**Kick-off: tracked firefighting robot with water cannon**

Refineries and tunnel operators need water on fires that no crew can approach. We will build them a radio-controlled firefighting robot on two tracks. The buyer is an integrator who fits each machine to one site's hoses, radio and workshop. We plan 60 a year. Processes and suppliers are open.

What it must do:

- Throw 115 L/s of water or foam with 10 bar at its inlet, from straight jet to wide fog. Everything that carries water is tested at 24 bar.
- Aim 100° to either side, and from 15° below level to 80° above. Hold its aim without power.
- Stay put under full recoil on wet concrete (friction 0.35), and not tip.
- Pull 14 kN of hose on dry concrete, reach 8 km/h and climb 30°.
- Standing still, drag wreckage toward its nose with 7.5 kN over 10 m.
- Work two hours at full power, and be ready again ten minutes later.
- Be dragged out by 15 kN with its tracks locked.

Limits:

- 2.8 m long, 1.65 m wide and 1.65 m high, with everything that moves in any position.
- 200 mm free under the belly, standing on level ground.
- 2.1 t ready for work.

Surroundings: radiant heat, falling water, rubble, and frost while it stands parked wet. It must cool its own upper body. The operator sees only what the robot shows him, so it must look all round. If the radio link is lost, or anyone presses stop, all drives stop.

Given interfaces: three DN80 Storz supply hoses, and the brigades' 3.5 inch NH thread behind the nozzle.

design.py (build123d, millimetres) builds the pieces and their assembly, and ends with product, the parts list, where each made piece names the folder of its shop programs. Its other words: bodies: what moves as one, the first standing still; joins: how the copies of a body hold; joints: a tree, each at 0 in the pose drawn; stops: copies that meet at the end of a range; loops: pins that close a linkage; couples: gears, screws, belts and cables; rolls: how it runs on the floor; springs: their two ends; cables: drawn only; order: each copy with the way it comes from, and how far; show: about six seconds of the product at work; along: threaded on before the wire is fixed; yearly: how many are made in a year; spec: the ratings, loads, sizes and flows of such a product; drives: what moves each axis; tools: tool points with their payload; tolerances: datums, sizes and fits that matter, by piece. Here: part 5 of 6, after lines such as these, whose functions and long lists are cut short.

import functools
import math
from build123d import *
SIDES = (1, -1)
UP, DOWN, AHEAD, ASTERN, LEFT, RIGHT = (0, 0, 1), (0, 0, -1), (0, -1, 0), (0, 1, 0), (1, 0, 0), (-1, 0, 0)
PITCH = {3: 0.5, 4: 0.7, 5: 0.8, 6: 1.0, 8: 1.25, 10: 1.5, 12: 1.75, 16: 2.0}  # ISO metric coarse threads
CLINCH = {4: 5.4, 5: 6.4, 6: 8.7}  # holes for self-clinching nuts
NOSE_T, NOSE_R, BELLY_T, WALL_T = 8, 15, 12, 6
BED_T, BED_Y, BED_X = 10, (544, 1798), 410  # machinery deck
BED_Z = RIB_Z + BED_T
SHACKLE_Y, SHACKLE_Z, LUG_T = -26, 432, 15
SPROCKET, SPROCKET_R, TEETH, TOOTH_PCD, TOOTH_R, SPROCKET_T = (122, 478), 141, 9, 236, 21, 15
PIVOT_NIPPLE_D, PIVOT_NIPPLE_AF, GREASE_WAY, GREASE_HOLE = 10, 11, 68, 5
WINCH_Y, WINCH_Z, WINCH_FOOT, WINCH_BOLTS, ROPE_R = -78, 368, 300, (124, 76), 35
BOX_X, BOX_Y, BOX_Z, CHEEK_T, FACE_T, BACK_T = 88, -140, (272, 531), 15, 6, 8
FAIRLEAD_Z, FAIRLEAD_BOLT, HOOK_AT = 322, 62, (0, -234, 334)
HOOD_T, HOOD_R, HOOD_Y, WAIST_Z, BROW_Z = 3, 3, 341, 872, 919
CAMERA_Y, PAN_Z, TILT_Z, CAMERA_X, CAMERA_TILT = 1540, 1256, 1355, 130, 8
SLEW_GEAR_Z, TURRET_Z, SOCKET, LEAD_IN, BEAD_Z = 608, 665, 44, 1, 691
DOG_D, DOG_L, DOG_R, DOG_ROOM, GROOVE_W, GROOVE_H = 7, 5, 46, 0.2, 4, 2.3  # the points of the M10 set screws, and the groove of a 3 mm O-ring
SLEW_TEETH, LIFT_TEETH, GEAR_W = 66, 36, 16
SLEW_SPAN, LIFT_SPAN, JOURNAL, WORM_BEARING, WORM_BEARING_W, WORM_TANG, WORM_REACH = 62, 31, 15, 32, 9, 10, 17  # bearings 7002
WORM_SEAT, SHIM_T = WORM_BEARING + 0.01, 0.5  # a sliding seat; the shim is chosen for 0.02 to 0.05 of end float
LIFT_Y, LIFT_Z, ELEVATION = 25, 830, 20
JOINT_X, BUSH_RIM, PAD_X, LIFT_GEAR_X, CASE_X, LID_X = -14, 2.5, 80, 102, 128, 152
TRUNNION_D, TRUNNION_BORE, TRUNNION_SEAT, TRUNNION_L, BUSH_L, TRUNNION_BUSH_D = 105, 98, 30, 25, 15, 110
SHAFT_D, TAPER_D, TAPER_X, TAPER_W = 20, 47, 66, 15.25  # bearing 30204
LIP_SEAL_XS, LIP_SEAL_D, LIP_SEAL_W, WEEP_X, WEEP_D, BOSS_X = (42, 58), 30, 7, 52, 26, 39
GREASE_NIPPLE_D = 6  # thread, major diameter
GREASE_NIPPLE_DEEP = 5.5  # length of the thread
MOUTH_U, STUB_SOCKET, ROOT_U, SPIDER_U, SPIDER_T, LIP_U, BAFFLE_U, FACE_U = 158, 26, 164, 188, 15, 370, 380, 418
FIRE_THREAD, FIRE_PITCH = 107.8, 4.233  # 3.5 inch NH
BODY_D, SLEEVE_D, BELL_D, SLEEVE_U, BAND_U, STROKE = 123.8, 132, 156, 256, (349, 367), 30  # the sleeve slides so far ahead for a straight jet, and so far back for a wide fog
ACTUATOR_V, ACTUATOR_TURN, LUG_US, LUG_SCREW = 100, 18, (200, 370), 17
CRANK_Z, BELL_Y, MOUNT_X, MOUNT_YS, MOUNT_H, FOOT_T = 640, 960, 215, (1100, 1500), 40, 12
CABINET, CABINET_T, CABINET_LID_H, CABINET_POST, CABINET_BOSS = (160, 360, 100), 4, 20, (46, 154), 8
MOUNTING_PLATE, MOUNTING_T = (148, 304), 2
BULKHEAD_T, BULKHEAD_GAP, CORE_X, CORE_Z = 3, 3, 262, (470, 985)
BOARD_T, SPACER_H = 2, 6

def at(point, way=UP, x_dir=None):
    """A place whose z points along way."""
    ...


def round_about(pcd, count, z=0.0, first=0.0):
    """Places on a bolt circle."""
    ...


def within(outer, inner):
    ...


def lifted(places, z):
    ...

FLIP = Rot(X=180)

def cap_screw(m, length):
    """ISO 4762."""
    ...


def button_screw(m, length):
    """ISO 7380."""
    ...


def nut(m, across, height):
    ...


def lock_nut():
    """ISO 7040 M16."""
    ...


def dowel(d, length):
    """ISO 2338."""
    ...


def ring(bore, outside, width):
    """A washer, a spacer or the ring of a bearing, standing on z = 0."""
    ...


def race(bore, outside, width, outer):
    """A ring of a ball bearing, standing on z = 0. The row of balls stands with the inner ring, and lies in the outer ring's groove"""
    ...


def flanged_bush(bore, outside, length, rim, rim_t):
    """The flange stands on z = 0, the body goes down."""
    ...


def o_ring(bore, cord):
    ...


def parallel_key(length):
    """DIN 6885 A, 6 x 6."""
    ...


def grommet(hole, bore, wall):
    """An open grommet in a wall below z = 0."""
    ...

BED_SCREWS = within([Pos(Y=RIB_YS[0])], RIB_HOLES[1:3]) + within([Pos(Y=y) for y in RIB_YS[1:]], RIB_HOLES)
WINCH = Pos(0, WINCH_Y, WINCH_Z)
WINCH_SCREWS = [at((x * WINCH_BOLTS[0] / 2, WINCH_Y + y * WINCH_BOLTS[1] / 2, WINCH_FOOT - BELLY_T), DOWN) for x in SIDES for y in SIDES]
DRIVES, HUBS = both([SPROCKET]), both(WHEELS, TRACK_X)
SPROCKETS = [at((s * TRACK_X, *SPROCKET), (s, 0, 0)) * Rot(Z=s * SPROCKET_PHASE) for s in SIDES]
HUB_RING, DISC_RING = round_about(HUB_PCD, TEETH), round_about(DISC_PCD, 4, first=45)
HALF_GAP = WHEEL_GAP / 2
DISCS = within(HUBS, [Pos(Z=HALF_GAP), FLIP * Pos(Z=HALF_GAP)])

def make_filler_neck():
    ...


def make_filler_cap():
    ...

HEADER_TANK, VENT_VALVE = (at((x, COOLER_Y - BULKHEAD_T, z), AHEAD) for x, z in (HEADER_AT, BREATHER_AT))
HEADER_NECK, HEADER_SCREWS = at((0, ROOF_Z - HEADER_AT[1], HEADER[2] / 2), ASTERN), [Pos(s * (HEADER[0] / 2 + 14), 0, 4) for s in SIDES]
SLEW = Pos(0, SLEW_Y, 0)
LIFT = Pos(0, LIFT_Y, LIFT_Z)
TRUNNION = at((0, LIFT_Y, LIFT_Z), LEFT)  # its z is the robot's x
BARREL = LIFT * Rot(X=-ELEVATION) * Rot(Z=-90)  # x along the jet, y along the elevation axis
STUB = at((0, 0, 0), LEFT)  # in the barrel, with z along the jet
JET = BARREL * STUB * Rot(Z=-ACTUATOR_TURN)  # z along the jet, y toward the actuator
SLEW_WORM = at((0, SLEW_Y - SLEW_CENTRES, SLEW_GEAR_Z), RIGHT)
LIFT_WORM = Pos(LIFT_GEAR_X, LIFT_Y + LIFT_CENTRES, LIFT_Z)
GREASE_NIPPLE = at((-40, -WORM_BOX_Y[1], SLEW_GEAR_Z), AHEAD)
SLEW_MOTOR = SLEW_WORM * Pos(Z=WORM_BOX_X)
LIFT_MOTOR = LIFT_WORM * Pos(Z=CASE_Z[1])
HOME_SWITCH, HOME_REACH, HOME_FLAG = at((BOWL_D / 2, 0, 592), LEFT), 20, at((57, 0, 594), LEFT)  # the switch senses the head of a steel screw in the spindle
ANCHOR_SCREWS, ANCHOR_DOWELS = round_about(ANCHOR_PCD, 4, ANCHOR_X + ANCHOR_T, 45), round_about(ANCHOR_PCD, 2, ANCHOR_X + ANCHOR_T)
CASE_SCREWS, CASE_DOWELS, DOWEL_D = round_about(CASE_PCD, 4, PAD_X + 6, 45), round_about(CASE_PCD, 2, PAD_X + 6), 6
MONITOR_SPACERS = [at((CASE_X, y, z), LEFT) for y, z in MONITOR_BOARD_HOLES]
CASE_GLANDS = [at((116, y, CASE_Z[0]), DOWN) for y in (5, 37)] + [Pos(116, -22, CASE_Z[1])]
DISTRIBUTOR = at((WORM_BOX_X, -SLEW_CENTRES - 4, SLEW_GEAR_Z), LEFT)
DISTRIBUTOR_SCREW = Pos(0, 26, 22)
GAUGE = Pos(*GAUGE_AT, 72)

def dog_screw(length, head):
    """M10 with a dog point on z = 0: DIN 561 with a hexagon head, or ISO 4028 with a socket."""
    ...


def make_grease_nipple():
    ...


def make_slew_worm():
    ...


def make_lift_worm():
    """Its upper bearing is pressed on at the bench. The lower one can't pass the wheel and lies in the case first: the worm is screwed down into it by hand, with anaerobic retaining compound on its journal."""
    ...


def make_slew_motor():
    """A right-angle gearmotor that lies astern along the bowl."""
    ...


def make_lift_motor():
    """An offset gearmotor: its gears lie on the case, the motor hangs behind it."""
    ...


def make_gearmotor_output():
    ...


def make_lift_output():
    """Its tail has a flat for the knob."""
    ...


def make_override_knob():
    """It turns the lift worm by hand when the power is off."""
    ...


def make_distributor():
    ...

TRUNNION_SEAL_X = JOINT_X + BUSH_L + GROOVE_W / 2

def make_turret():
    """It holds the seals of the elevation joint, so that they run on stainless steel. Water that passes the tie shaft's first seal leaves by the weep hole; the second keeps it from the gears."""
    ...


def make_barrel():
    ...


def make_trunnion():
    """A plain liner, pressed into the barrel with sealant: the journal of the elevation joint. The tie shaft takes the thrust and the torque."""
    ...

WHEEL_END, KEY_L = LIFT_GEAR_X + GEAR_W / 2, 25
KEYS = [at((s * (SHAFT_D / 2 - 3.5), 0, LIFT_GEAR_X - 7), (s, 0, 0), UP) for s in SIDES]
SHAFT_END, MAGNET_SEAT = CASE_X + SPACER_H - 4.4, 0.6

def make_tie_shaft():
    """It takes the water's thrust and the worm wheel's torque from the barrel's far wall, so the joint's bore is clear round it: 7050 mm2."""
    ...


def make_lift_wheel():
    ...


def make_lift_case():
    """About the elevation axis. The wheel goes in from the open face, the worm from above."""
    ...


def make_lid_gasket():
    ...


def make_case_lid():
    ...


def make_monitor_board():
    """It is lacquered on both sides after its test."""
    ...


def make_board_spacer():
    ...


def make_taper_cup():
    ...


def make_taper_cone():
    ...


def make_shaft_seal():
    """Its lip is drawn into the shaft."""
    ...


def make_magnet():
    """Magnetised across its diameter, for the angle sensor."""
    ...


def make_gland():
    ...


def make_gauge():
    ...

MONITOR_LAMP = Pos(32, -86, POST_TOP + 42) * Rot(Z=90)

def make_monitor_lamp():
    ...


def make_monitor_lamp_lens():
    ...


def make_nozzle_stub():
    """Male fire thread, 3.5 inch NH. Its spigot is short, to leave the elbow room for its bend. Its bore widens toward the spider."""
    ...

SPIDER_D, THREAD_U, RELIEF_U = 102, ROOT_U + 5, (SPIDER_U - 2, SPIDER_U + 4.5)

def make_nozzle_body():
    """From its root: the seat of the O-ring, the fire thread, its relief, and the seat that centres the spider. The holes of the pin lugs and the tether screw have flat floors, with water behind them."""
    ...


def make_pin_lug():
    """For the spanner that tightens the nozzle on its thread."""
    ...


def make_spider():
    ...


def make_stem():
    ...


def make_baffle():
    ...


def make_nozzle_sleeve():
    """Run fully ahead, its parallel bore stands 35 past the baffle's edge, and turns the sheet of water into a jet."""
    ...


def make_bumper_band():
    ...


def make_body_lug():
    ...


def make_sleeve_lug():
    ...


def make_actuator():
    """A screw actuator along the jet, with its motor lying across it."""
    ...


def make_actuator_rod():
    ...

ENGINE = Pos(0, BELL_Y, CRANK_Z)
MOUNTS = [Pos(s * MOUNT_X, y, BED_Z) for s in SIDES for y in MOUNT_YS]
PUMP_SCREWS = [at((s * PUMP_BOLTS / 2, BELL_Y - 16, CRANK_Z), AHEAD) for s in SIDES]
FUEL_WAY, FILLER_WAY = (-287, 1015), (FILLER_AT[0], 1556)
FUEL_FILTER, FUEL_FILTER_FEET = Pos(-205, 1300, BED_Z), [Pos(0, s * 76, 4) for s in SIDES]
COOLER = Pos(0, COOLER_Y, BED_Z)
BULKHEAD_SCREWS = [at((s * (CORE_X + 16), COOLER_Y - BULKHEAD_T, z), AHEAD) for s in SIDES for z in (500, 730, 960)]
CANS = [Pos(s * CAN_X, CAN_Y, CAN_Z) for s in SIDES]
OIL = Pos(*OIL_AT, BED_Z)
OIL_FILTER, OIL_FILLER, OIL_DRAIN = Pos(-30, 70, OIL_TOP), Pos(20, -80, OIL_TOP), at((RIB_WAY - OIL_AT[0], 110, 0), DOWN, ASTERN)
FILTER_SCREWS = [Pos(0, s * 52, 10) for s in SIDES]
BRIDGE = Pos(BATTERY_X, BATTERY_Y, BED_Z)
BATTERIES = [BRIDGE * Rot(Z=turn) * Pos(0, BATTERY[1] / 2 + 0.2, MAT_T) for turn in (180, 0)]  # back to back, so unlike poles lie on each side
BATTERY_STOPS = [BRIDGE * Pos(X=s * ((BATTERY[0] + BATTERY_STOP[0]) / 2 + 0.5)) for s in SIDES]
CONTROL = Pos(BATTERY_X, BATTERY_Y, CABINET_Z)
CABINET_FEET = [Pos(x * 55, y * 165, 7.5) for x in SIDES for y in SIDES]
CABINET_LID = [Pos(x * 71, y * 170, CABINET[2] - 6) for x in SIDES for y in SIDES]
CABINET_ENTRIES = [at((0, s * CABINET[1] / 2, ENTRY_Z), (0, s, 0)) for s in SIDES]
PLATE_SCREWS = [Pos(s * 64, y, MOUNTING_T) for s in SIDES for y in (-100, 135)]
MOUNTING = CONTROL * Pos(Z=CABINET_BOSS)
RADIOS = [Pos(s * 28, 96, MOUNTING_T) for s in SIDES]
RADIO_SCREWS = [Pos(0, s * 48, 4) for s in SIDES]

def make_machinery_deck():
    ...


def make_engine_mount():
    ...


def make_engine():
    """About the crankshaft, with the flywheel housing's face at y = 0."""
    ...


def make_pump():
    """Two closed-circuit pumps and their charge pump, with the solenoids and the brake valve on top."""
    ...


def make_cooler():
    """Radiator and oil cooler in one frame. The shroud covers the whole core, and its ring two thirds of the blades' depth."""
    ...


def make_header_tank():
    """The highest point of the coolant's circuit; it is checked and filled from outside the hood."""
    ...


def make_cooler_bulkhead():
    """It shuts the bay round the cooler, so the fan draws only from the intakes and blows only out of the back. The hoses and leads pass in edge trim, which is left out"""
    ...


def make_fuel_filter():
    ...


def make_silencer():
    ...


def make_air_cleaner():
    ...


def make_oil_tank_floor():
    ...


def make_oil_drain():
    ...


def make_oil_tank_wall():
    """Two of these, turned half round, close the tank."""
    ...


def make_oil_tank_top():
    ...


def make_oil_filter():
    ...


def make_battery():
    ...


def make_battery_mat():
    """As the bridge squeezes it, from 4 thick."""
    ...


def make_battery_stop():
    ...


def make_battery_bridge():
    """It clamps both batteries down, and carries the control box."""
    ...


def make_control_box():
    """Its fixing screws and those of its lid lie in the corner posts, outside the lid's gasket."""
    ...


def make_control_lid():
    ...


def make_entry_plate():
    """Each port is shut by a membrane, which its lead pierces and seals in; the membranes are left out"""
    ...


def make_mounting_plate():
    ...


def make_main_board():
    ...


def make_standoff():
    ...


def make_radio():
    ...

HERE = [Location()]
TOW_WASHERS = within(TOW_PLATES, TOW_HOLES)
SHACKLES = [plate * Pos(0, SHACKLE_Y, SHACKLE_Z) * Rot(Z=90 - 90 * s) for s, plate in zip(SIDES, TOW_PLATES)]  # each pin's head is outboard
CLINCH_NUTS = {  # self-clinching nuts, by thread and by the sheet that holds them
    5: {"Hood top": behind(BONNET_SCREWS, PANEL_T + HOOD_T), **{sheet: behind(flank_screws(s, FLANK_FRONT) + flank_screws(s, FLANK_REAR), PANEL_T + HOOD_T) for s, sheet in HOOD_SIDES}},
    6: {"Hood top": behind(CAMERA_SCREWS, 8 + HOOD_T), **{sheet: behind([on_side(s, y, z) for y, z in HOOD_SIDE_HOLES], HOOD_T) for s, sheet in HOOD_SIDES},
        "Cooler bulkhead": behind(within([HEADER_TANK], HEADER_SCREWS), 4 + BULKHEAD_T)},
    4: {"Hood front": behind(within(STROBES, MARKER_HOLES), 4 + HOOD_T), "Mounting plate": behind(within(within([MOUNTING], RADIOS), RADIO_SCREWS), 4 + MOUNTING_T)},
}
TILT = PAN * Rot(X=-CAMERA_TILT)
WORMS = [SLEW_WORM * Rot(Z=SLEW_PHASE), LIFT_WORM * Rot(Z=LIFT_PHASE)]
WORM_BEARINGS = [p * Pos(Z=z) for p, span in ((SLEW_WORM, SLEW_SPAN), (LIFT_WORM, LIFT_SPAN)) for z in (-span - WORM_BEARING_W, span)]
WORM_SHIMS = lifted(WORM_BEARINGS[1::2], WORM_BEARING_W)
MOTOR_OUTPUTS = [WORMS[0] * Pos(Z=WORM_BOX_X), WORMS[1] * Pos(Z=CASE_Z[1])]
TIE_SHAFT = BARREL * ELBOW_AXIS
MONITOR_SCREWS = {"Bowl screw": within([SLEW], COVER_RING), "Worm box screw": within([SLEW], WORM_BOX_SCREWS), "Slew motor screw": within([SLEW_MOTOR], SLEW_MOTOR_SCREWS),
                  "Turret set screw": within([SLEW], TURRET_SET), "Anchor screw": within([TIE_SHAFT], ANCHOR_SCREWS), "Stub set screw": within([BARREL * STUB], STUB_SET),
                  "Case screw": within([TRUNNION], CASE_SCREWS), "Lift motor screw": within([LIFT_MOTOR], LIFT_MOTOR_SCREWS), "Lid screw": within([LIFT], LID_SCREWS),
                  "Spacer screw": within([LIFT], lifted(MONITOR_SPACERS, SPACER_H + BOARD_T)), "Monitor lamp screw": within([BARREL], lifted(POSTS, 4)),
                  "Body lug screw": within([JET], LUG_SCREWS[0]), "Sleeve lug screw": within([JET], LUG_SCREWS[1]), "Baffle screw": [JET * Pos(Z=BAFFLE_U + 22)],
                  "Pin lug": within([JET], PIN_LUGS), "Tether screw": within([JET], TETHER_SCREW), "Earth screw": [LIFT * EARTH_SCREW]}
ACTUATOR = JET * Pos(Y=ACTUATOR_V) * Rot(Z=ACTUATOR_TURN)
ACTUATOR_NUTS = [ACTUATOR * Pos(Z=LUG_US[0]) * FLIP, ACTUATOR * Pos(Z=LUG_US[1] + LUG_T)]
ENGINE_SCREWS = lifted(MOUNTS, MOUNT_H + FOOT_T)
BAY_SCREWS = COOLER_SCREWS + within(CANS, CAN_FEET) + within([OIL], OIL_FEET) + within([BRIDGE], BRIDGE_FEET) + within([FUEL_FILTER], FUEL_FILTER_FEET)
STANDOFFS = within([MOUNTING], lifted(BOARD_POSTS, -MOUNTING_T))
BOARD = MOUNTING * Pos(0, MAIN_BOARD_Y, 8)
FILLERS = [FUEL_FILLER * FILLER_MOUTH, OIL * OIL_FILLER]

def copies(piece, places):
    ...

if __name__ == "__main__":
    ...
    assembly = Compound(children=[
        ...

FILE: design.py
        SLEW * GREASE_NIPPLE * make_grease_nipple(),  # Grease nipple-1
        SLEW * DISTRIBUTOR * make_distributor(),  # Distributor-1
        SLEW * DISTRIBUTOR * DISTRIBUTOR_SCREW * cap_screw(5, 30),  # Distributor screw-1
        WORMS[0] * make_slew_worm(),  # Slew worm-1
        WORMS[1] * make_lift_worm(),  # Lift worm-1
        *copies(race(JOURNAL, WORM_BEARING, WORM_BEARING_W, False), WORM_BEARINGS),  # Worm inner ring
        *copies(race(JOURNAL, WORM_BEARING, WORM_BEARING_W, True), WORM_BEARINGS),  # Worm outer ring
        *copies(ring(25, WORM_BEARING - 0.1, SHIM_T), WORM_SHIMS),  # Worm shim
        SLEW_MOTOR * make_slew_motor(),  # Slew motor-1
        MOTOR_OUTPUTS[0] * make_gearmotor_output(),  # Slew motor output-1
        *copies(cap_screw(5, 16), MONITOR_SCREWS["Slew motor screw"]),  # Slew motor screw
        SLEW * make_turret(),  # Turret-1
        *copies(dog_screw(22, True), MONITOR_SCREWS["Turret set screw"]),  # Turret set screw
        TRUNNION * Pos(Z=JOINT_X) * FLIP * flanged_bush(TRUNNION_D, TRUNNION_BUSH_D, BUSH_L, 124, BUSH_RIM),  # Trunnion bush-1
        TRUNNION * make_trunnion(),  # Trunnion-1
        TRUNNION * Pos(Z=TRUNNION_SEAL_X) * o_ring(104, 3),  # Trunnion seal-1
        TIE_SHAFT * make_tie_shaft(),  # Tie shaft-1
        *copies(cap_screw(8, 20), MONITOR_SCREWS["Anchor screw"]),  # Anchor screw
        *copies(dowel(DOWEL_D, 18), within([TIE_SHAFT], lifted(ANCHOR_DOWELS, -18))),  # Anchor dowel
        *copies(make_shaft_seal(), [TRUNNION * Pos(Z=x) for x in LIP_SEAL_XS]),  # Shaft seal
        *copies(parallel_key(KEY_L), within([TIE_SHAFT], KEYS)),  # Key
        TRUNNION * Pos(Z=TAPER_X) * make_taper_cup(),  # Taper cup-1
        TRUNNION * Pos(Z=TAPER_X) * make_taper_cone(),  # Taper cone-1
        TIE_SHAFT * Pos(Z=LIFT_GEAR_X) * make_lift_wheel(),  # Lift wheel-1
        TRUNNION * Pos(Z=WHEEL_END) * lock_nut(),  # Shaft nut-1
        TRUNNION * Pos(Z=SHAFT_END - MAGNET_SEAT) * make_magnet(),  # Magnet-1
        LIFT * make_lift_case(),  # Lift case-1
        *copies(dowel(DOWEL_D, 14), within([TRUNNION], lifted(CASE_DOWELS, -14))),  # Case dowel
        *copies(cap_screw(6, 14), MONITOR_SCREWS["Case screw"]),  # Case screw
        LIFT_MOTOR * make_lift_motor(),  # Lift motor-1
        MOTOR_OUTPUTS[1] * make_lift_output(),  # Lift motor output-1
        MOTOR_OUTPUTS[1] * make_override_knob(),  # Override knob-1
        *copies(button_screw(5, 8), MONITOR_SCREWS["Earth screw"]),  # Earth screw
        *copies(cap_screw(5, 25), MONITOR_SCREWS["Lift motor screw"]),  # Lift motor screw
        *copies(make_board_spacer(), within([LIFT], MONITOR_SPACERS)),  # Board spacer
        TRUNNION * Pos(Z=CASE_X + SPACER_H) * make_monitor_board(),  # Monitor board-1
        *copies(cap_screw(3, 5), MONITOR_SCREWS["Spacer screw"]),  # Spacer screw
        LIFT * make_lid_gasket(),  # Lid gasket-1
        LIFT * make_case_lid(),  # Case lid-1
        *copies(cap_screw(5, 20), MONITOR_SCREWS["Lid screw"]),  # Lid screw
        *copies(make_gland(), within([LIFT], CASE_GLANDS)),  # Gland
        BARREL * make_barrel(),  # Barrel-1
        *copies(dog_screw(16, False), MONITOR_SCREWS["Stub set screw"]),  # Stub set screw
        BARREL * GAUGE * make_gauge(),  # Gauge-1
        BARREL * make_monitor_lamp(),  # Monitor lamp-1
        BARREL * MONITOR_LAMP * make_monitor_lamp_lens(),  # Monitor lamp lens-1
        *copies(cap_screw(6, 12), MONITOR_SCREWS["Monitor lamp screw"]),  # Monitor lamp screw
        BARREL * STUB * make_nozzle_stub(),  # Nozzle stub-1
        JET * Pos(Z=ROOT_U + 2.75) * o_ring(100, 5),  # Root seal-1
        JET * make_nozzle_body(),  # Nozzle body-1
        *copies(make_pin_lug(), MONITOR_SCREWS["Pin lug"]),  # Pin lug
        *copies(button_screw(5, 6), MONITOR_SCREWS["Tether screw"]),  # Tether screw
        JET * Pos(Z=332) * o_ring(119, 3),  # Sleeve seal-1
        JET * Pos(Z=SPIDER_U) * make_spider(),  # Spider-1
        JET * make_stem(),  # Stem-1
        JET * make_baffle(),  # Baffle-1
        *copies(cap_screw(10, 50), MONITOR_SCREWS["Baffle screw"]),  # Baffle screw
        JET * make_nozzle_sleeve(),  # Nozzle sleeve-1
        JET * Pos(Z=BAND_U[0]) * make_bumper_band(),  # Bumper band-1
        JET * Pos(Z=LUG_US[0]) * make_body_lug(),  # Body lug-1
        JET * Pos(Z=LUG_US[1]) * make_sleeve_lug(),  # Sleeve lug-1
        *copies(cap_screw(5, 20), MONITOR_SCREWS["Body lug screw"]),  # Body lug screw
        *copies(cap_screw(5, 16), MONITOR_SCREWS["Sleeve lug screw"]),  # Sleeve lug screw
        ACTUATOR * make_actuator(),  # Actuator-1
        ACTUATOR * make_actuator_rod(),  # Actuator rod-1
        *copies(nut(8, 13, 6.8), ACTUATOR_NUTS),  # Actuator nut

        Pos() * make_machinery_deck(),  # Machinery deck-1
        Pos(*FUEL_WAY, BED_Z) * grommet(40, 32, BED_T),  # Deck grommet-1
        *copies(cap_screw(8, 20), BED_SCREWS),  # Deck screw
        *copies(make_engine_mount(), MOUNTS),  # Engine mount
        ENGINE * make_engine(),  # Engine-1
        *copies(cap_screw(10, 25), ENGINE_SCREWS),  # Engine screw
        ENGINE * make_pump(),  # Pump-1
        *copies(cap_screw(12, 35), PUMP_SCREWS),  # Pump screw
        COOLER * make_cooler(),  # Cooler-1
        Pos() * make_cooler_bulkhead(),  # Cooler bulkhead-1
        *copies(button_screw(6, 10), BULKHEAD_SCREWS),  # Bulkhead screw
        HEADER_TANK * make_header_tank(),  # Header tank-1
        *copies(cap_screw(6, 12), within([HEADER_TANK], HEADER_SCREWS)),  # Header screw
        FUEL_FILTER * make_fuel_filter(),  # Fuel filter-1
        CANS[0] * make_silencer(),  # Silencer-1
        CANS[1] * make_air_cleaner(),  # Air cleaner-1

        OIL * make_oil_tank_floor(),  # Oil tank floor-1
        OIL * OIL_DRAIN * make_oil_drain(),  # Oil drain-1
        *copies(make_oil_tank_wall(), [OIL, OIL * Rot(Z=180)]),  # Oil tank wall
        OIL * make_oil_tank_top(),  # Oil tank top-1
        FILLERS[1] * make_filler_neck(),  # Oil neck-1
        FILLERS[1] * make_filler_cap(),  # Oil cap-1
        OIL * OIL_FILTER * make_oil_filter(),  # Oil filter-1
        *copies(cap_screw(6, 16), within([OIL * OIL_FILTER], FILTER_SCREWS)),  # Filter screw
        *copies(make_battery_stop(), BATTERY_STOPS),  # Battery stop
        BRIDGE * make_battery_mat(),  # Battery mat-1
        *copies(make_battery(), BATTERIES),  # Battery
        BRIDGE * make_battery_bridge(),  # Battery bridge-1
        *copies(cap_screw(8, 14), BAY_SCREWS),  # Bay screw
        CONTROL * make_control_box(),  # Control box-1
        *copies(cap_screw(5, 12), within([CONTROL], CABINET_FEET)),  # Box screw
        *copies(make_entry_plate(), within([CONTROL], CABINET_ENTRIES)),  # Entry plate
        MOUNTING * make_mounting_plate(),  # Mounting plate-1
        *copies(button_screw(4, 8), within([MOUNTING], PLATE_SCREWS)),  # Plate screw
        *copies(make_standoff(), STANDOFFS),  # Standoff
        BOARD * make_main_board(),  # Main board-1
        *copies(cap_screw(3, 6), lifted(STANDOFFS, 8 + BOARD_T)),  # Board screw
        *copies(make_radio(), within([MOUNTING], RADIOS)),  # Radio
        *copies(button_screw(4, 8), within(within([MOUNTING], RADIOS), RADIO_SCREWS)),  # Radio screw
        CONTROL * make_control_lid(),  # Control lid-1
        *copies(cap_screw(5, 25), within([CONTROL], CABINET_LID)),  # Control lid screw
    ])

# ---------------------------------------------------------------- the product

S235, S355, STAINLESS, ALLOY, SHEET_ALLOY, CAST_ALLOY = "mild steel S235", "structural steel S355", "stainless steel 304", "aluminium 6061-T6", "aluminium 5052-H32", "aluminium A356"
RED, BLACK, GREY, SLATE, IVORY = "#c4161c paint", "#17191c paint", "#b9c0c6 paint", "#30383f paint", "#cfcfc8 paint"
LENS = "#c9ced2 plastic"
MADE = [
    (S355, BLACK, ["Belly plate", "Belly hatch", "Hull side", "Hull pin", "Guard post", "Tank end", "Tank doubler", "Winch back", "Winch cheek", "Winch roof", "Winch floor", "Winch face", "Sprocket ring",
                   "Pivot housing", "Arm", "Pivot shaft", "Arm pin", "Tail arm", "Idler arm", "Axle", "Wheel hub", "Wheel disc", "Machinery deck", "Nose plate", "Monitor deck", "Track skid"]),
    (S355, RED, ["Tow plate", "Tow lug"]),
    (S355, GREY, ["Guard", "Guard rim", "Guard spine"]),
    (S235, BLACK, ["Tail plate", "Housing wall", "Rib", "Left fuel tank", "Right fuel tank", "Guard boss", "Grille", "Hood strap", "Antenna bracket", "Oil tank floor", "Oil tank wall",
                   "Oil tank top", "Battery bridge", "Battery stop", "Tank stub", "Vent stub", "Feed stub", "Sump floor", "Sump wall", "Sump top", "Cooler bulkhead"]),
    (S235, RED, ["Housing cover", "Hood top", "Left hood side", "Right hood side", "Hood front"]),
    (S235, SLATE, ["Left rack wall", "Right rack wall", "Left rack floor", "Right rack floor"]),
    (S235, "zinc steel", ["End washer", "Bearing spacer", "Mounting plate"]),
    ("ductile iron", BLACK, ["Sprocket"]),
    ("alloy steel 42CrMo4", "bright steel", ["Slew worm", "Lift worm"]),
    ("phosphor bronze", "bronze", ["Slew wheel"]),
    (STAINLESS, "stainless steel", ["Water main", "Spray socket", "Spindle", "Trunnion", "Stem"]),
    ("stainless steel 420", "stainless steel", ["Tie shaft", "Spider", "Damper pin"]),
    (STAINLESS, BLACK, ["Pipe flange"]),
    (SHEET_ALLOY, GREY, ["Bonnet panel", "Front flank panel", "Rear flank panel"]),
    (CAST_ALLOY, RED, ["Turret", "Barrel"]),  # A356-T6: solution treated, quenched and aged before they are machined; the grade is named without its temper
    (ALLOY, RED, ["Monitor base", "Bowl cover", "Nozzle stub"]),
    (ALLOY, BLACK, ["Worm box", "Lift case", "Case lid", "Body lug", "Sleeve lug"]),
    (ALLOY, "black anodised", ["Nozzle body", "Nozzle sleeve"]),
    (ALLOY, "aluminium", ["Hub cap"]),
    (ALLOY, "dark grey anodised aluminium", ["Baffle"]),
    ("rubber NR", "black rubber", ["Tyre"]),
    ("rubber EPDM", "black rubber", ["Flange gasket", "Lid gasket"]),
    ("FR4", "green", ["Main board", "Monitor board"]),
]
STANDARD = {
    "ISO4762 M3x5": ["Spacer screw"], "ISO4762 M3x6": ["Board screw"], "ISO4762 M5x6": ["Flag screw"], "ISO4762 M5x12": ["Ranger screw", "Box screw"], "ISO4762 M5x16": ["Slew motor screw", "Sleeve lug screw"], "ISO4762 M5x20": ["Body lug screw", "Lid screw"],
    "ISO4762 M5x25": ["Control lid screw", "Lift motor screw"], "ISO4762 M6x12": ["Monitor lamp screw", "Header screw"], "ISO4762 M6x14": ["Case screw"], "ISO4762 M6x16": ["Camera screw", "Filter screw"], "ISO4762 M6x45": ["Worm box screw"],
    "ISO4762 M8x12": ["Cover screw", "Lamp screw"], "ISO4762 M8x14": ["Bay screw"], "ISO4762 M8x16": ["Back screw", "Sump screw"], "ISO4762 M8x25": ["Disc screw", "Winch screw"],
    "ISO4762 M5x30": ["Distributor screw"], "ISO4762 M10x20": ["Tank screw"], "ISO4762 M8x20": ["Deck screw", "Anchor screw"], "ISO4762 M10x25": ["Pivot screw", "Engine screw"], "ISO4762 M10x30": ["Drive screw", "Tow screw"],
    "ISO4762 M10x50": ["Baffle screw"], "ISO4762 M12x25": ["End screw"], "ISO4762 M12x35": ["Pump screw"], "ISO4762 M16x40": ["Tail arm screw"], "ISO4762 M10x60": ["Eye screw"], "ISO4762 M10x160": ["Sprocket screw"],
    "ISO10642 M8x16": ["Hatch screw"], "ISO4017 M16x40": ["Flange bolt"],
    "ISO7380 M4x8": ["Plate screw", "Radio screw"], "ISO7380 M4x10": ["Marker screw", "Fuse box screw"], "ISO7380 M5x6": ["Tether screw"], "ISO7380 M5x8": ["Panel screw", "Earth screw"], "ISO7380 M5x10": ["Beacon screw"],
    "ISO7380 M6x10": ["Strap screw", "Rack screw", "Bracket screw", "Clip screw", "Bulkhead screw"], "ISO7380 M6x16": ["Face screw", "Bowl screw"], "ISO7380 M8x14": ["Fairlead screw"], "ISO7380 M8x16": ["Guard screw"],
    "ISO2338 6x18": ["Anchor dowel"], "ISO2338 16x40": ["Tail arm dowel"],
    "ISO4032 M8": ["Spray nut", "Actuator nut"], "ISO4032 M10": ["Tow nut"], "ISO4035 M10": ["Antenna nut"], "ISO7040 M16": ["Shaft nut"], "ISO2338 6x14": ["Case dowel"], "ISO7089 M10": ["Tow washer"], "ISO7089 M16": ["Flange washer"],
    "ORING 92x3": ["Spigot seal"], "ORING 95x3": ["Cover seal"], "ORING 99x3": ["Swivel seal"], "ORING 100x5": ["Root seal"], "ORING 104x3": ["Trunnion seal"], "ORING 119x3": ["Sleeve seal"],
    **{f"CLINCH M{m}": [f"Clinch nut M{m}"] for m in CLINCH}, "GLAND M16": ["Gland"], "STANDOFF M3x8": ["Standoff"],
}
HIGH_TENSILE = ["Drive screw", "Sprocket screw", "Pivot screw", "Tail arm screw", "Eye screw", "End screw", "Disc screw", "Engine screw", "Pump screw", "Back screw", "Winch screw",
                "Tow screw", "Tow nut", "Flag screw", "Case dowel", "Tail arm dowel"]


def xyz(place, offset=(0, 0, 0)):
    return [round(v, 3) for v in (place * Pos(*offset)).position]


def way_of(place, way=UP):
    return [round(v, 5) for v in (place * Pos(*way)).position - place.position]


def threads(places, d, depth, male=False, pitch=None):
    """Threads that run down the z axis of each place."""
    return [{"male": male, "d": d, "pitch": pitch or PITCH[d], "from": xyz(p), "to": xyz(p, (0, 0, -depth))} for p in places]


def bought(what, material, finish, grams, cut=()):
    return {"bought": what, "material": material, "finish": finish, "grams": grams, **({"threads": cut} if cut else {})}


TRAVEL_DRIVE = "automatic two-speed hydraulic travel motor, 20:1 planetary hub, 1500 N m, spring-applied brake, NPN open-collector speed pickup"
WINCH_UNIT = "winch with geared motor 24 V 900 W, 13 kN, 150:1, load brake, reversing contactor, 12 m of 5 mm rope"
CAMERA_UNIT = "pan-tilt head 24 V 60 W with a stepper motor for each axis, zoom camera, infrared lamp, wiper and slip ring"
SLEW_UNIT, LIFT_UNIT = "right-angle gear motor 24 V 60 W, 2.5 N m at 132 rpm, hollow output, encoder", "offset gear motor 24 V 60 W, 6 N m at 48 rpm, hollow output with a tail for a knob, encoder"
ACTUATOR_UNIT, DAMPER_UNIT = "linear actuator 24 V 25 W, 600 N, 60 mm stroke, end switches", "coil-over damper, 236 between 25 mm eyes, spring 230 N/mm of free length 185, bump stop"
TENSIONER_UNIT = "coil-over track tensioner, 229 to 263 between 25 mm eyes, one eye adjustable by 10 each way, spring 35 N/mm of free length 226, damped, with end stops"
WORK_LAMP_UNIT, MONITOR_LAMP_UNIT, MARKER_UNIT, BEACON_UNIT = "LED work lamp 24 V 20 W", "LED flood lamp 24 V 15 W", "LED marker lamp 24 V 5 W", "flashing beacon 24 V 10 W"
WHEEL_BEARING, TAPER_BEARING = "ball bearing 6010-2RS, 50 x 80 x 16", "tapered roller bearing 30204 A, 20 x 47 x 15.25"
SLEW_BEARING, UPPER_SLEW_BEARING, THRUST_BEARING = "ball bearing 61820-2RS, 100 x 125 x 13", "ball bearing 61920-2RS, 100 x 140 x 20", "angular-contact ball bearing 7002, 15 x 32 x 9"
ENCLOSURE = "die-cast aluminium enclosure 360 x 160 x 100, IP66, gasketed lid, with two windows for entry plates"
PANEL_THREAD = lambda wall: threads(HERE, 22, wall + 9, True, 1)
BOUGHT = {
    "Pipe elbow": bought("long-radius weld elbow 114.3 x 4", STAINLESS, "stainless steel", 2600),
    "Inlet": bought("three-way inlet, DN80 Storz couplings with clappers, 4 inch class 150 flange", "aluminium", "aluminium", 11000),
    "Spray valve": bought("solenoid valve 24 V 8 W, 25 bar, M16 stub", "brass", "brass", 420, threads(HERE, 16, 12, True)),
    "Drain valve": bought("automatic ball drip valve, 25 bar, opens below 0.3 bar, M16 stub", "brass", "brass", 60, threads(HERE, 16, 12, True)),
    "Drain cock": bought("bulkhead oil drain cock, M22 x 1, with hose tail", "brass", "brass", 190, PANEL_THREAD(WALL_T)),
    "Oil drain": bought("elbow hose fitting M16 x 1.5, 13 mm hose", "brass", "brass", 120, threads(HERE, 16, WALL_T, True, 1.5)),
    "Vent cowl": bought("mushroom vent, M22 x 1 stub", "PA6", "#17191c plastic", 40, PANEL_THREAD(HOOD_T)),
    "Hull grommet": bought("rubber grommet for a 32 mm hole, 32 x 24, 8 mm panel", "rubber EPDM", "black rubber", 6),
    "Cheek grommet": bought("rubber grommet for a 22.4 mm hole, 22.4 x 19, 15 mm panel", "rubber EPDM", "black rubber", 3),
    "Deck grommet": bought("rubber grommet for a 40 mm hole, 40 x 32, 10 mm panel", "rubber NBR", "black rubber", 8),
    "Fuel grommet": bought("rubber grommet for a 43 mm hole, 43 x 33, 15 mm panel", "rubber NBR", "black rubber", 14),
    "Vent grommet": bought("rubber grommet for a 24 mm hole, 24 x 15, 15 mm panel", "rubber NBR", "black rubber", 6),
    "Entry plate": bought("push-in membrane cable entry plate, 16 ports for 3 to 8 mm leads, IP66, 4 mm wall", "TPE", "black rubber", 22),
    "Control box": bought(ENCLOSURE, "aluminium", GREY, 1900, threads(lifted(PLATE_SCREWS, CABINET_BOSS - MOUNTING_T), 4, 6.5) + threads(lifted(CABINET_LID, 6 - CABINET_LID_H), 5, 14)),
    "Control lid": bought(ENCLOSURE, "aluminium", GREY, 850),
    "Antenna grommet": bought("push-in grommet 12 x 8 for 3 mm sheet", "rubber EPDM", "black rubber", 0.5),
    "Shackle bow": bought("bow shackle, 10 mm, 1 t", "forged steel", "blackened steel", 130, threads([at((-8.5, 0, 0), LEFT)], 12, 11)),
    "Shackle pin": bought("bow shackle, 10 mm, 1 t", "forged steel", RED, 55, threads([Pos(Z=-6)], 12, 15, True)),
    "Work lamp foot": bought(WORK_LAMP_UNIT, STAINLESS, "stainless steel", 80, threads([Pos(Z=8)], 8, 8)),
    "Work lamp": bought(WORK_LAMP_UNIT, "aluminium", BLACK, 380),
    "Work lamp lens": bought(WORK_LAMP_UNIT, "PC", LENS, 50),
    "Stop button": bought("emergency stop button, 22 mm, two break contacts 24 V 6 A", "PA6", "#c4161c plastic", 60, PANEL_THREAD(WALL_T)),
    "Isolator": bought("battery isolator 24 V 300 A, 22 mm", "PA6", "#c4161c plastic", 160, PANEL_THREAD(WALL_T)),
    "Fuse box": bought("through-panel fuse holder for three bolted MIDI fuses, 30 A, 60 A and 80 A, each on its own studs, gasketed flange and snap lid, IP67", "PA6", "#17191c plastic", 190),
    "Tow pump": bought("panel hand pump for brake release, 30 bar, with relief and self-resetting valve, M22 x 1", "aluminium", "aluminium", 320, PANEL_THREAD(WALL_T)),
    "Winch button": bought("push button, 22 mm, 24 V 3 A", "PA6", "#1e9e50 plastic", 50, PANEL_THREAD(CHEEK_T)),
    "Panel nut": bought("panel nut M22 x 1", "brass", "nickel", 7, threads([Pos(Z=4)], 22, 4, pitch=1)),
    "Winch": bought(WINCH_UNIT, "steel", BLACK, 7800, threads(within([WINCH.inverse()], lifted(WINCH_SCREWS, -BELLY_T)), 8, 14)),
    "Winch end cap": bought(WINCH_UNIT, "aluminium", "aluminium", 35),
    "Winch clutch": bought(WINCH_UNIT, "PA6", "#8e1c1c plastic", 150),
    "Winch drum": bought(WINCH_UNIT, "steel", "zinc steel", 2400),
    "Fairlead frame": bought("roller fairlead, 124 mm between bolts", "steel", BLACK, 900, threads([at((s * FAIRLEAD_BOLT, 0, 0), ASTERN) for s in SIDES], 8, 8)),
    "Fairlead rollers": bought("roller fairlead, 124 mm between bolts", "steel", "chrome", 900),
    "Hook": bought("eye hook, 1.5 t, with pull strap", "forged steel", "blackened steel", 260),
    "Pull strap": bought("eye hook, 1.5 t, with pull strap", "fabric", "#b3121f fabric", 20),
    "Ranger": bought("radar range sensor 24 V 3 W", "aluminium", BLACK, 150, threads([at((s * 28, 0, 0), DOWN) for s in SIDES], 5, 8)),
    "Driving camera": bought("driving camera 24 V 2 W, M16 x 1.5 stub", "aluminium", BLACK, 40, threads(HERE, 16, 14, True, 1.5)),
    "Track": bought("rubber track 280 x 101.6 x 44, corded belt with drive lugs", "rubber", "#232323 rubber", 62000),
    "Drive motor": bought(TRAVEL_DRIVE, "cast iron", BLACK, 24000),
    "Drive hub": bought(TRAVEL_DRIVE, "steel", BLACK, 21000, threads(lifted(HUB_RING, -HALF_GAP - SPROCKET_T), 10, 18)),
    "Pivot bush": bought("flanged bronze bush 50 x 56 x 32, flange 64", "sintered bronze", "bronze", 130),
    "Wheel inner ring": bought(WHEEL_BEARING, "bearing steel", "ground steel", 110),
    "Wheel outer ring": bought(WHEEL_BEARING, "bearing steel", "ground steel", 155),
    "Damper body": bought(DAMPER_UNIT, "steel", BLACK, 1300),
    "Damper rod": bought(DAMPER_UNIT, "steel", "chrome", 700),
    "Damper spring": bought(DAMPER_UNIT, "spring steel", BLACK, 1500),
    "Tensioner body": bought(TENSIONER_UNIT, "steel", BLACK, 1250),
    "Tensioner rod": bought(TENSIONER_UNIT, "steel", "chrome", 800),
    "Tensioner spring": bought(TENSIONER_UNIT, "spring steel", BLACK, 1150),
    "Pivot wiper": bought("metal-cased grease wiper seal 60 x 68 x 5", "rubber NBR", "black rubber", 8),
    "Pivot nipple": bought("grease nipple M10 x 1, DIN 71412 A, straight", "zinc steel", "zinc steel", 7, threads(HERE, PIVOT_NIPPLE_D, GREASE_NIPPLE_DEEP, True, 1)),
    "Filler neck": bought("weld-on filler neck with sealed unvented bayonet cap", S235, BLACK, 26),
    "Filler cap": bought("weld-on filler neck with sealed unvented bayonet cap", "aluminium", "aluminium", 80),
    "Oil neck": bought("weld-on filler neck with vented bayonet cap", S235, BLACK, 26),
    "Oil cap": bought("weld-on filler neck with vented bayonet cap", "aluminium", "aluminium", 80),
    "Filler bend": bought("weld-in filler bend 38 x 3, 45 degrees, with hose tail", S235, BLACK, 420),
    "Filler valve": bought("fuel inlet flap valve, 35 mm cutting-ring union to 32 mm hose", "brass", "brass", 510),
    "Feed valve": bought("fuel cock with springless non-return flap, 16 mm cutting-ring union to 8 mm hose", "brass", "brass", 180),
    "Vent valve": bought("roll-over float vent valve for fuel, 0.2 bar relief, flame gauze, M22 x 1 bulkhead stub", "aluminium", "aluminium", 140, PANEL_THREAD(BULKHEAD_T)),
    "Sump elbow": bought("elbow hose fitting M10 x 1 taper, 8 mm hose", "brass", "brass", 45, threads(HERE, 10, 6, True, 1)),
    "Fuel outlet": bought("elbow hose fitting M10 x 1 taper, 8 mm hose, with 100 mm pick-up tube", "brass", "brass", 65, threads(HERE, 10, 6, True, 1)),
    "Level sensor": bought("hydrostatic fuel level sensor 24 V, 4 to 20 mA out, M10 x 1 taper", STAINLESS, "stainless steel", 70, threads(HERE, 10, 6, True, 1)),
    "Fuel filter": bought("diesel filter and water separator with shut-off cock and 24 V 20 W lift pump", "aluminium", "aluminium", 1600),
    "Antenna": bought("whip antenna with spring foot, M10 stud", "steel", BLACK, 260, threads(HERE, 10, 9, True)),
    "Spray head": bought("fan spray head, M8 stem", STAINLESS, "stainless steel", 45, threads(HERE, 8, 20, True)),
    "Marker lamp": bought(MARKER_UNIT, "aluminium", BLACK, 40),
    "Marker lens": bought(MARKER_UNIT, "PC", LENS, 5),
    "Beacon": bought(BEACON_UNIT, "ABS", "#e6e4dc plastic", 260, threads([FLIP * p for p in round_about(64, 3, first=180)], 5, 8)),
    "Beacon dome": bought(BEACON_UNIT, "PC", "#e01018 plastic", 110),
    "Camera base": bought(CAMERA_UNIT, "aluminium", IVORY, 2400),
    "Camera head": bought(CAMERA_UNIT, "aluminium", IVORY, 3200),
    "Camera pods": bought(CAMERA_UNIT, "aluminium", IVORY, 3800),
    "Infrared window": bought(CAMERA_UNIT, "glass", "#7f86a8 plastic", 40),
    "Camera window": bought(CAMERA_UNIT, "glass", "#101418 plastic", 10),
    "Slew inner ring": bought(SLEW_BEARING, "bearing steel", "ground steel", 146),
    "Slew outer ring": bought(SLEW_BEARING, "bearing steel", "ground steel", 161),
    "Upper slew inner ring": bought(UPPER_SLEW_BEARING, "bearing steel", "ground steel", 390),
    "Upper slew outer ring": bought(UPPER_SLEW_BEARING, "bearing steel", "ground steel", 440),
    "Worm shim": bought("steel shim ring 25 x 32, 0.1 to 1 thick as chosen", "steel", "bright steel", 1.2),
    "Grease nipple": bought("grease nipple M6, DIN 71412 A, straight", "zinc steel", "zinc steel", 3.1, threads(HERE, GREASE_NIPPLE_D, GREASE_NIPPLE_DEEP, True)),
    "Turret set screw": bought("hexagon set screw with dog point DIN 561 M10 x 22, A4-80", STAINLESS, "stainless steel", 20, threads([Pos(Z=22)], 10, 22 - DOG_L, True)),
    "Stub set screw": bought("socket set screw with dog point ISO 4028 M10 x 16, A4", STAINLESS, "stainless steel", 7, threads([Pos(Z=16)], 10, 16 - DOG_L, True)),
    "Pin lug": bought("screw-in pin lug for fire couplings, 14 x 10, M5", STAINLESS, "blackened steel", 12, threads(HERE, 5, 3.5, True)),
    "Shaft seal": bought("high-pressure rotary lip seal 20 x 30 x 7, 40 bar at slow speed, with PTFE back-up ring and stainless spring", "rubber NBR", "black rubber", 5),
    "Lift wheel": bought("throated worm wheel, module 2, 36 teeth, aluminium bronze CuAl10Fe5Ni5, bore 20 with two keyways", "aluminium bronze", "bronze", 520),
    "Override knob": bought("fluted hand knob 76, push fit on an 8 mm flatted shaft", "PA6", "#17191c plastic", 55),
    "Magnet": bought("neodymium magnet 6 x 2.5, diametrically magnetised, nickel-plated", "neodymium", "bright steel", 0.5),
    "Home switch": bought("inductive proximity switch 24 V, NPN open collector, M12 x 1 stub, 2 mm range", "brass", RED, 70, threads(HERE, 12, HOME_REACH, True, 1)),
    "Worm inner ring": bought(THRUST_BEARING, "bearing steel", "ground steel", 10),
    "Worm outer ring": bought(THRUST_BEARING, "bearing steel", "ground steel", 22),
    "Distributor": bought("moulded junction box, IP67, with two 10-pole sockets (four 10 A power contacts each), one for a motor and one for a sensor", "TPU", "#17191c plastic", 70),
    "Slew motor": bought(SLEW_UNIT, "steel", BLACK, 2100),
    "Slew motor output": bought(SLEW_UNIT, "steel", "bright steel", 30),
    "Lift motor": bought(LIFT_UNIT, "steel", BLACK, 1900),
    "Lift motor output": bought(LIFT_UNIT, "steel", "bright steel", 30),
    "Trunnion bush": bought("flanged composite bush 105 x 110 x 15, flange 124", "bronze and PTFE", "bronze", 170),
    "Key": bought("parallel key DIN6885 A 6 x 6 x 25, steel C45", "steel C45", "bright steel", 6.7),
    "Taper cup": bought(TAPER_BEARING, "bearing steel 100Cr6", "ground steel", 40),
    "Taper cone": bought(TAPER_BEARING, "bearing steel 100Cr6", "ground steel", 80),
    "Board spacer": bought("brass board spacer M3 x 6, male and female", "brass", "brass", 1.4, threads(HERE, 3, 6, True) + threads([Pos(Z=SPACER_H)], 3, 4.5)),
    "Gauge": bought("pressure gauge 25 bar, back entry M12 x 1.5", STAINLESS, "stainless steel", 130, threads(HERE, 12, 12, True, 1.5)),
    "Monitor lamp": bought(MONITOR_LAMP_UNIT, "aluminium", BLACK, 340),
    "Monitor lamp lens": bought(MONITOR_LAMP_UNIT, "PC", LENS, 30),
    "Bumper band": bought("rubber band 156 x 18 x 1.3", "rubber EPDM", "#c4161c rubber", 14),
    "Actuator": bought(ACTUATOR_UNIT, "aluminium", BLACK, 650, threads([Pos(Z=LUG_US[0] + 2)], 8, 12, True)),
    "Actuator rod": bought(ACTUATOR_UNIT, STAINLESS, "blackened steel", 110, threads([Pos(Z=LUG_US[1] + LUG_T + 9)], 8, 11, True)),
    "Engine mount": bought("anti-vibration mount 70 x 40, M10", "steel", "black rubber", 420, threads(HERE, 10, BED_T, True) + threads([Pos(Z=MOUNT_H)], 10, 16)),
    "Engine": bought("four-cylinder diesel engine 46 kW with fan, starter, glow plugs, 24 V 55 A alternator, and an electronic governor and controller on CAN (J1939)", "cast iron", "#3c4044 paint", 235000, threads(within([ENGINE.inverse()], lifted(PUMP_SCREWS, -16)), 12, 24)),
    "Pump": bought("tandem closed-circuit piston pump 2 x 21 cm3, SAE B, 24 V proportional solenoids, charge pump, brake valve, piloted tow bypass", "cast iron", BLACK, 45000),
    "Cooler": bought("radiator and oil cooler, 60 kW, with shroud for a 380 mm fan", "aluminium", BLACK, 29500, threads(within([COOLER.inverse()], lifted(BULKHEAD_SCREWS, -BULKHEAD_T)), 6, 10)),
    "Header tank": bought("coolant expansion tank 1 L, with 1 bar cap", "aluminium", "aluminium", 650),
    "Silencer": bought("exhaust silencer with spark arrester", "steel", "blackened steel", 6500),
    "Air cleaner": bought("dry air cleaner with rain cap", "steel", BLACK, 3200),
    "Oil filter": bought("tank-top suction and return filter, 10 micron", "aluminium", "aluminium", 2400),
    "Battery": bought("lead-acid starter battery 12 V 60 Ah, L2, 242 x 175 x 190", "PP", "#17191c plastic", 15500),
    "Battery mat": bought("self-adhesive ribbed rubber battery mat 242 x 350, 4 thick", "rubber EPDM", "black rubber", 290),
    "Radio": bought("radio data and video link 24 V 8 W, CAN, with two safety contacts that open on the operator's stop or a lost link", "aluminium", "aluminium", 220),
}
pieces = {name: {"folder": name.lower().replace(" ", "_"), "material": material, "finish": finish} for material, finish, names in MADE for name in names}
pieces |= {name: {"bought": size, **({"finish": "stainless steel"} if size.startswith("ISO") and name not in HIGH_TENSILE else {})} for size, names in STANDARD.items() for name in names} | BOUGHT
for name in ("Hood top", "Left hood side", "Right hood side"):
    pieces[name]["inside"] = BLACK
pieces["Back screw"]["finish"] = "zinc steel"
pieces["Nozzle stub"]["threads"] = threads([Pos(Z=SPIDER_U)], FIRE_THREAD, SPIDER_U - ROOT_U - 6, True, FIRE_PITCH)
pieces["Nozzle body"]["threads"] = threads([Pos(Z=RELIEF_U[0])], FIRE_THREAD, RELIEF_U[0] - THREAD_U, False, FIRE_PITCH)
pieces["Spider"]["threads"] = threads([Pos(Z=SPIDER_T)], 12, SPIDER_T)
pieces["Stem"]["threads"] = threads([Pos(Z=SPIDER_U + SPIDER_T - 3)], 12, SPIDER_T - 1, True)


def one(*names):
    return [f"{name}-1" for name in names]


def share(name, k, count=1):
    """The k-th lot of count copies."""
    return [f"{name}-{k * count + i + 1}" for i in range(count)]


def nth(k, *names):
    return [f"{name}-{k + 1}" for name in names]


def all_of(*names):
    return [copy for name in names for copy in share(name, 0, len(MONITOR_SCREWS[name]))]


SIDE_NAMES = ("left", "right")
WHEEL_NAMES = [f"{side} {wheel}" for side in SIDE_NAMES for wheel in ("front wheel", "middle wheel", "rear wheel", "idler")]
ARM_NAMES = [f"{side} {arm}" for side in SIDE_NAMES for arm in ("front", "middle")] + [f"{side} idler" for side in SIDE_NAMES]
ARM_WHEELS, FUEL_TANKS = (0, 1, 4, 5, 3, 7), one("Left fuel tank", "Right fuel tank")
ARM_COPIES = share("Arm", 0, 4) + share("Idler arm", 0, 2)


def axle_parts(w):
    return nth(w, "Axle", "Bearing spacer", "End washer", "End screw") + share("Wheel inner ring", w, 2)


bodies = {"hull": one("Belly plate")}
for k, side in enumerate(SIDE_NAMES):
    bodies[f"{side} sprocket"] = nth(k, "Drive hub", "Sprocket") + share("Sprocket ring", k, 2) + share("Sprocket screw", k, TEETH)
    bodies[f"{side} shackle"] = nth(k, "Shackle bow", "Shackle pin")
    bodies[f"{side} tensioner"], bodies[f"{side} tensioner rod"] = nth(k, "Tensioner body", "Tensioner spring"), nth(k, "Tensioner rod")
for k, (arm, w) in enumerate(zip(ARM_NAMES, ARM_WHEELS)):
    bodies[f"{arm} arm"] = [ARM_COPIES[k]] + nth(k, "Pivot shaft", "Pivot nipple", "Arm pin") + nth(8 + k, "End washer", "End screw") + nth(4 + k, "Damper pin", "Eye screw") + axle_parts(w)
for k, arm in enumerate(ARM_NAMES[:4]):
    bodies[f"{arm} damper"], bodies[f"{arm} damper rod"] = nth(k, "Damper body", "Damper spring"), nth(k, "Damper rod")
for w, wheel in enumerate(WHEEL_NAMES):
    bodies[wheel] = nth(w, "Wheel hub", "Hub cap") + share("Wheel outer ring", w, 2) + share("Wheel disc", w, 2) + share("Tyre", w, 2) + share("Disc screw", w, 8)
bodies |= {
    "turret": one("Spindle", "Flag screw", "Slew wheel", "Slew inner ring", "Upper slew inner ring", "Cover seal", "Turret", "Trunnion bush", "Trunnion seal", "Taper cup", "Lift case", "Lift motor", "Monitor board",
                  "Lid gasket", "Case lid") + nth(1, "Spigot seal", "Worm shim") + share("Shaft seal", 0, 2) + share("Case dowel", 0, 2) + share("Worm outer ring", 1, 2) + share("Board spacer", 0, 4)
    + share("Gland", 0, len(CASE_GLANDS)) + all_of("Turret set screw", "Case screw", "Lift motor screw", "Spacer screw", "Lid screw", "Earth screw"),
    "barrel": one("Barrel", "Trunnion", "Tie shaft", "Taper cone", "Lift wheel", "Shaft nut", "Magnet", "Gauge", "Monitor lamp", "Monitor lamp lens", "Nozzle stub", "Spigot seal", "Nozzle body",
                  "Root seal", "Sleeve seal", "Spider", "Stem", "Baffle", "Body lug", "Actuator", "Actuator nut") + share("Key", 0, 2) + share("Anchor dowel", 0, 2)
    + all_of("Anchor screw", "Stub set screw", "Monitor lamp screw", "Baffle screw", "Body lug screw", "Pin lug", "Tether screw"),
    "sleeve": one("Nozzle sleeve", "Bumper band", "Sleeve lug", "Actuator rod") + ["Actuator nut-2"] + all_of("Sleeve lug screw"),
    "slew worm": one("Slew worm", "Slew motor output") + share("Worm inner ring", 0, 2),
    "lift worm": one("Lift worm", "Lift motor output", "Override knob") + share("Worm inner ring", 1, 2),
    "camera head": one("Camera head"),
    "camera pods": one("Camera pods", "Infrared window", "Camera window"),
    "winch drum": one("Winch drum"),
    "hook": one("Hook", "Pull strap"),
}


def clinched(sheet):
    """The self-clinching nuts in a sheet, with their places."""
    rows = {m: [(holder, place) for holder, places in sheets.items() for place in places] for m, sheets in CLINCH_NUTS.items()}
    return [(f"Clinch nut M{m}-{n + 1}", place) for m in rows for n, (holder, place) in enumerate(rows[m]) if holder == sheet]


def join(kind, base, *others):
    return [[other, base, kind] for other in others]


# The screws of the running gear, power unit and monitor, and the nozzle's stem, go in with thread locker; the gear cases are seated on flange sealant, and the tail arms on bare, masked steel
joins = [
    *join("weld", "Belly plate-1", "Hull side-1", "Hull side-2", "Nose plate-1", "Tail plate-1", *share("Rib", 0, 3)),
    *join("weld", "Nose plate-1", "Housing wall-1", "Housing wall-2", "Monitor deck-1", *share("Tow nut", 0, len(TOW_WASHERS))),
    *join("weld", "Water main-1", "Pipe elbow-1", "Pipe flange-2", *share("Spray socket", 0, 2), *share("Rib", 0, 3)),
    *join("weld", "Pipe flange-1", "Pipe elbow-1", "Monitor deck-1"), *join("weld", "Pipe flange-2", "Tail plate-1"), *join("weld", "Filler bend-1", "Tail plate-1", "Filler neck-1"),
    *join("weld", "Hood top-1", *one("Left hood side", "Right hood side", "Grille")), *join("weld", "Hood front-1", *one("Left hood side", "Right hood side", "Grille")),
    *join("weld", "Left rack wall-1", "Left rack floor-1"), *join("weld", "Right rack wall-1", "Right rack floor-1"),
    *join("weld", "Oil tank floor-1", *share("Oil tank wall", 0, 2)), *join("weld", "Oil tank top-1", *share("Oil tank wall", 0, 2)), *join("weld", "Oil tank wall-1", "Oil tank wall-2"),
    *join("press", "Mounting plate-1", *share("Standoff", 0, len(STANDOFFS))), *join("weld", "Oil tank top-1", "Oil neck-1"), *join("weld", "Machinery deck-1", *share("Battery stop", 0, 2)),
    *join("glue", "Machinery deck-1", "Battery mat-1"), *join("weld", "Sump wall-1", *one("Sump floor", "Sump top")),
    *[[*nth(k, "Filler valve", "Tank stub"), "crimp"] for k in range(2)], *[[*nth(k, "Feed valve", "Feed stub"), "crimp"] for k in range(4)],  # each union's cutting ring bites its tube
    *join("press", "Spindle-1", *one("Slew wheel", "Slew inner ring", "Upper slew inner ring")), *join("press", "Turret-1", "Trunnion bush-1", "Taper cup-1", *share("Case dowel", 0, 2), *share("Shaft seal", 0, 2)),
    *join("press", "Barrel-1", "Trunnion-1", *share("Anchor dowel", 0, 2)), *join("press", "Lift motor output-1", "Override knob-1"), *join("glue", "Tie shaft-1", "Magnet-1"), *join("glue", "Nozzle sleeve-1", "Bumper band-1"),
    *join("press", "Slew worm-1", *share("Worm inner ring", 0, 2)), *join("press", "Lift worm-1", "Worm inner ring-4"), *join("glue", "Lift worm-1", "Worm inner ring-3"),  # anaerobic retaining compound; the shoulder takes the thrust
]
for k in range(2):
    joins += join("weld", f"Hull side-{k + 1}", *one("Nose plate", "Tail plate"), *share("Rib", 0, 3), *share("Hull pin", k, 2), *nth(k, "Guard post"))
    joins += join("weld", f"Housing wall-{k + 1}", "Monitor deck-1") + join("weld", f"Tow plate-{k + 1}", f"Tow lug-{k + 1}") + join("weld", f"Guard-{k + 1}", *nth(k, "Guard rim", "Guard spine"))
    joins += join("weld", f"Winch cheek-{k + 1}", *one("Winch back", "Winch roof", "Winch floor")) + join("weld", FUEL_TANKS[k], *share("Tank end", k, 2), *share("Feed stub", k, 2), *nth(k, "Tank doubler", "Track skid", "Tank stub", "Vent stub"))
    joins += join("weld", f"Tail arm-{k + 1}", f"Axle-{4 * k + 3}", f"Arm pin-{k + 7}") + join("weld", f"Tank doubler-{k + 1}", *share("Guard boss", k, 4)) + join("press", f"Hull side-{k + 1}", *share("Tail arm dowel", k, 2))
for k, w in enumerate(ARM_WHEELS):
    joins += join("weld", ARM_COPIES[k], *nth(k, "Pivot shaft", "Arm pin"), f"Axle-{w + 1}") + join("press", f"Pivot housing-{k + 1}", *share("Pivot bush", k, 2), *nth(k, "Pivot wiper"))
for w in range(len(HUBS)):
    joins += join("press", f"Wheel hub-{w + 1}", f"Hub cap-{w + 1}", *share("Wheel outer ring", w, 2))
joins += [[copy, f"{sheet}-1", "press"] for sheet in ("Hood top", "Left hood side", "Right hood side", "Hood front", "Mounting plate", "Cooler bulkhead") for copy, _ in clinched(sheet)]
joins += [[f"Tyre-{n + 1}", f"Wheel disc-{n + 1}", "overmould"] for n in range(len(DISCS))]


def joint(name, on, moves, place, axis=None, span=None, kind="hinge", **more):
    return {"name": name, "type": kind, "on": on, "moves": moves, "at": xyz(place), "axis": list(axis or way_of(place)), **({"range": list(span)} if span else {}), **more}


ROPE_L, ROPE_RATE, ROPE_AT = 12000, math.radians(ROPE_R), (*HOOK_AT[:2], HOOK_AT[2] + 0.5)
joints = [
    # The controller opens the whole slew only with the nozzle raised; lower down it stops short of the hood and the work lamps,
    # and below 45 degrees it keeps within 5 of straight ahead, for the recoil
    joint("slew", "hull", "turret", SLEW * Pos(Z=SLEW_GEAR_Z), UP, (-120, 120), after={"elevation": 50}),
    joint("elevation", "turret", "barrel", LIFT, RIGHT, (-20 - ELEVATION, 90 - ELEVATION)),
    joint("pattern", "barrel", "sleeve", JET * Pos(Z=BAND_U[0]), span=(-STROKE, STROKE), kind="slide"),
    joint("slew worm", "hull", "slew worm", SLEW_WORM), joint("lift worm", "turret", "lift worm", LIFT_WORM),
    joint("pan", "hull", "camera head", Pos(0, CAMERA_Y, PAN_Z)), joint("tilt", "camera head", "camera pods", TILT, RIGHT, (-90, 90)),
    joint("winch", "hull", "winch drum", WINCH, RIGHT, (0, ROPE_L / ROPE_RATE)), joint("rope", "hull", "hook", Pos(*ROPE_AT), DOWN, (0, ROPE_L), "cord"),
]
couples = [{"follows": "slew worm", "drive": "slew", "ratio": SLEW_TEETH, "between": one("Slew worm", "Slew wheel")},
           {"follows": "lift worm", "drive": "elevation", "ratio": LIFT_TEETH, "between": one("Lift worm", "Lift wheel")},
           {"follows": "rope", "drive": "winch", "ratio": ROPE_RATE, "drum": "Winch drum-1"}]

loops, springs, stops = [], [], []
for k, side in enumerate(SIDE_NAMES):
    joints += [joint(f"{side} track", "hull", f"{side} sprocket", SPROCKETS[k], LEFT), joint(f"{side} shackle", "hull", f"{side} shackle", SHACKLES[k], LEFT, slack=True)]
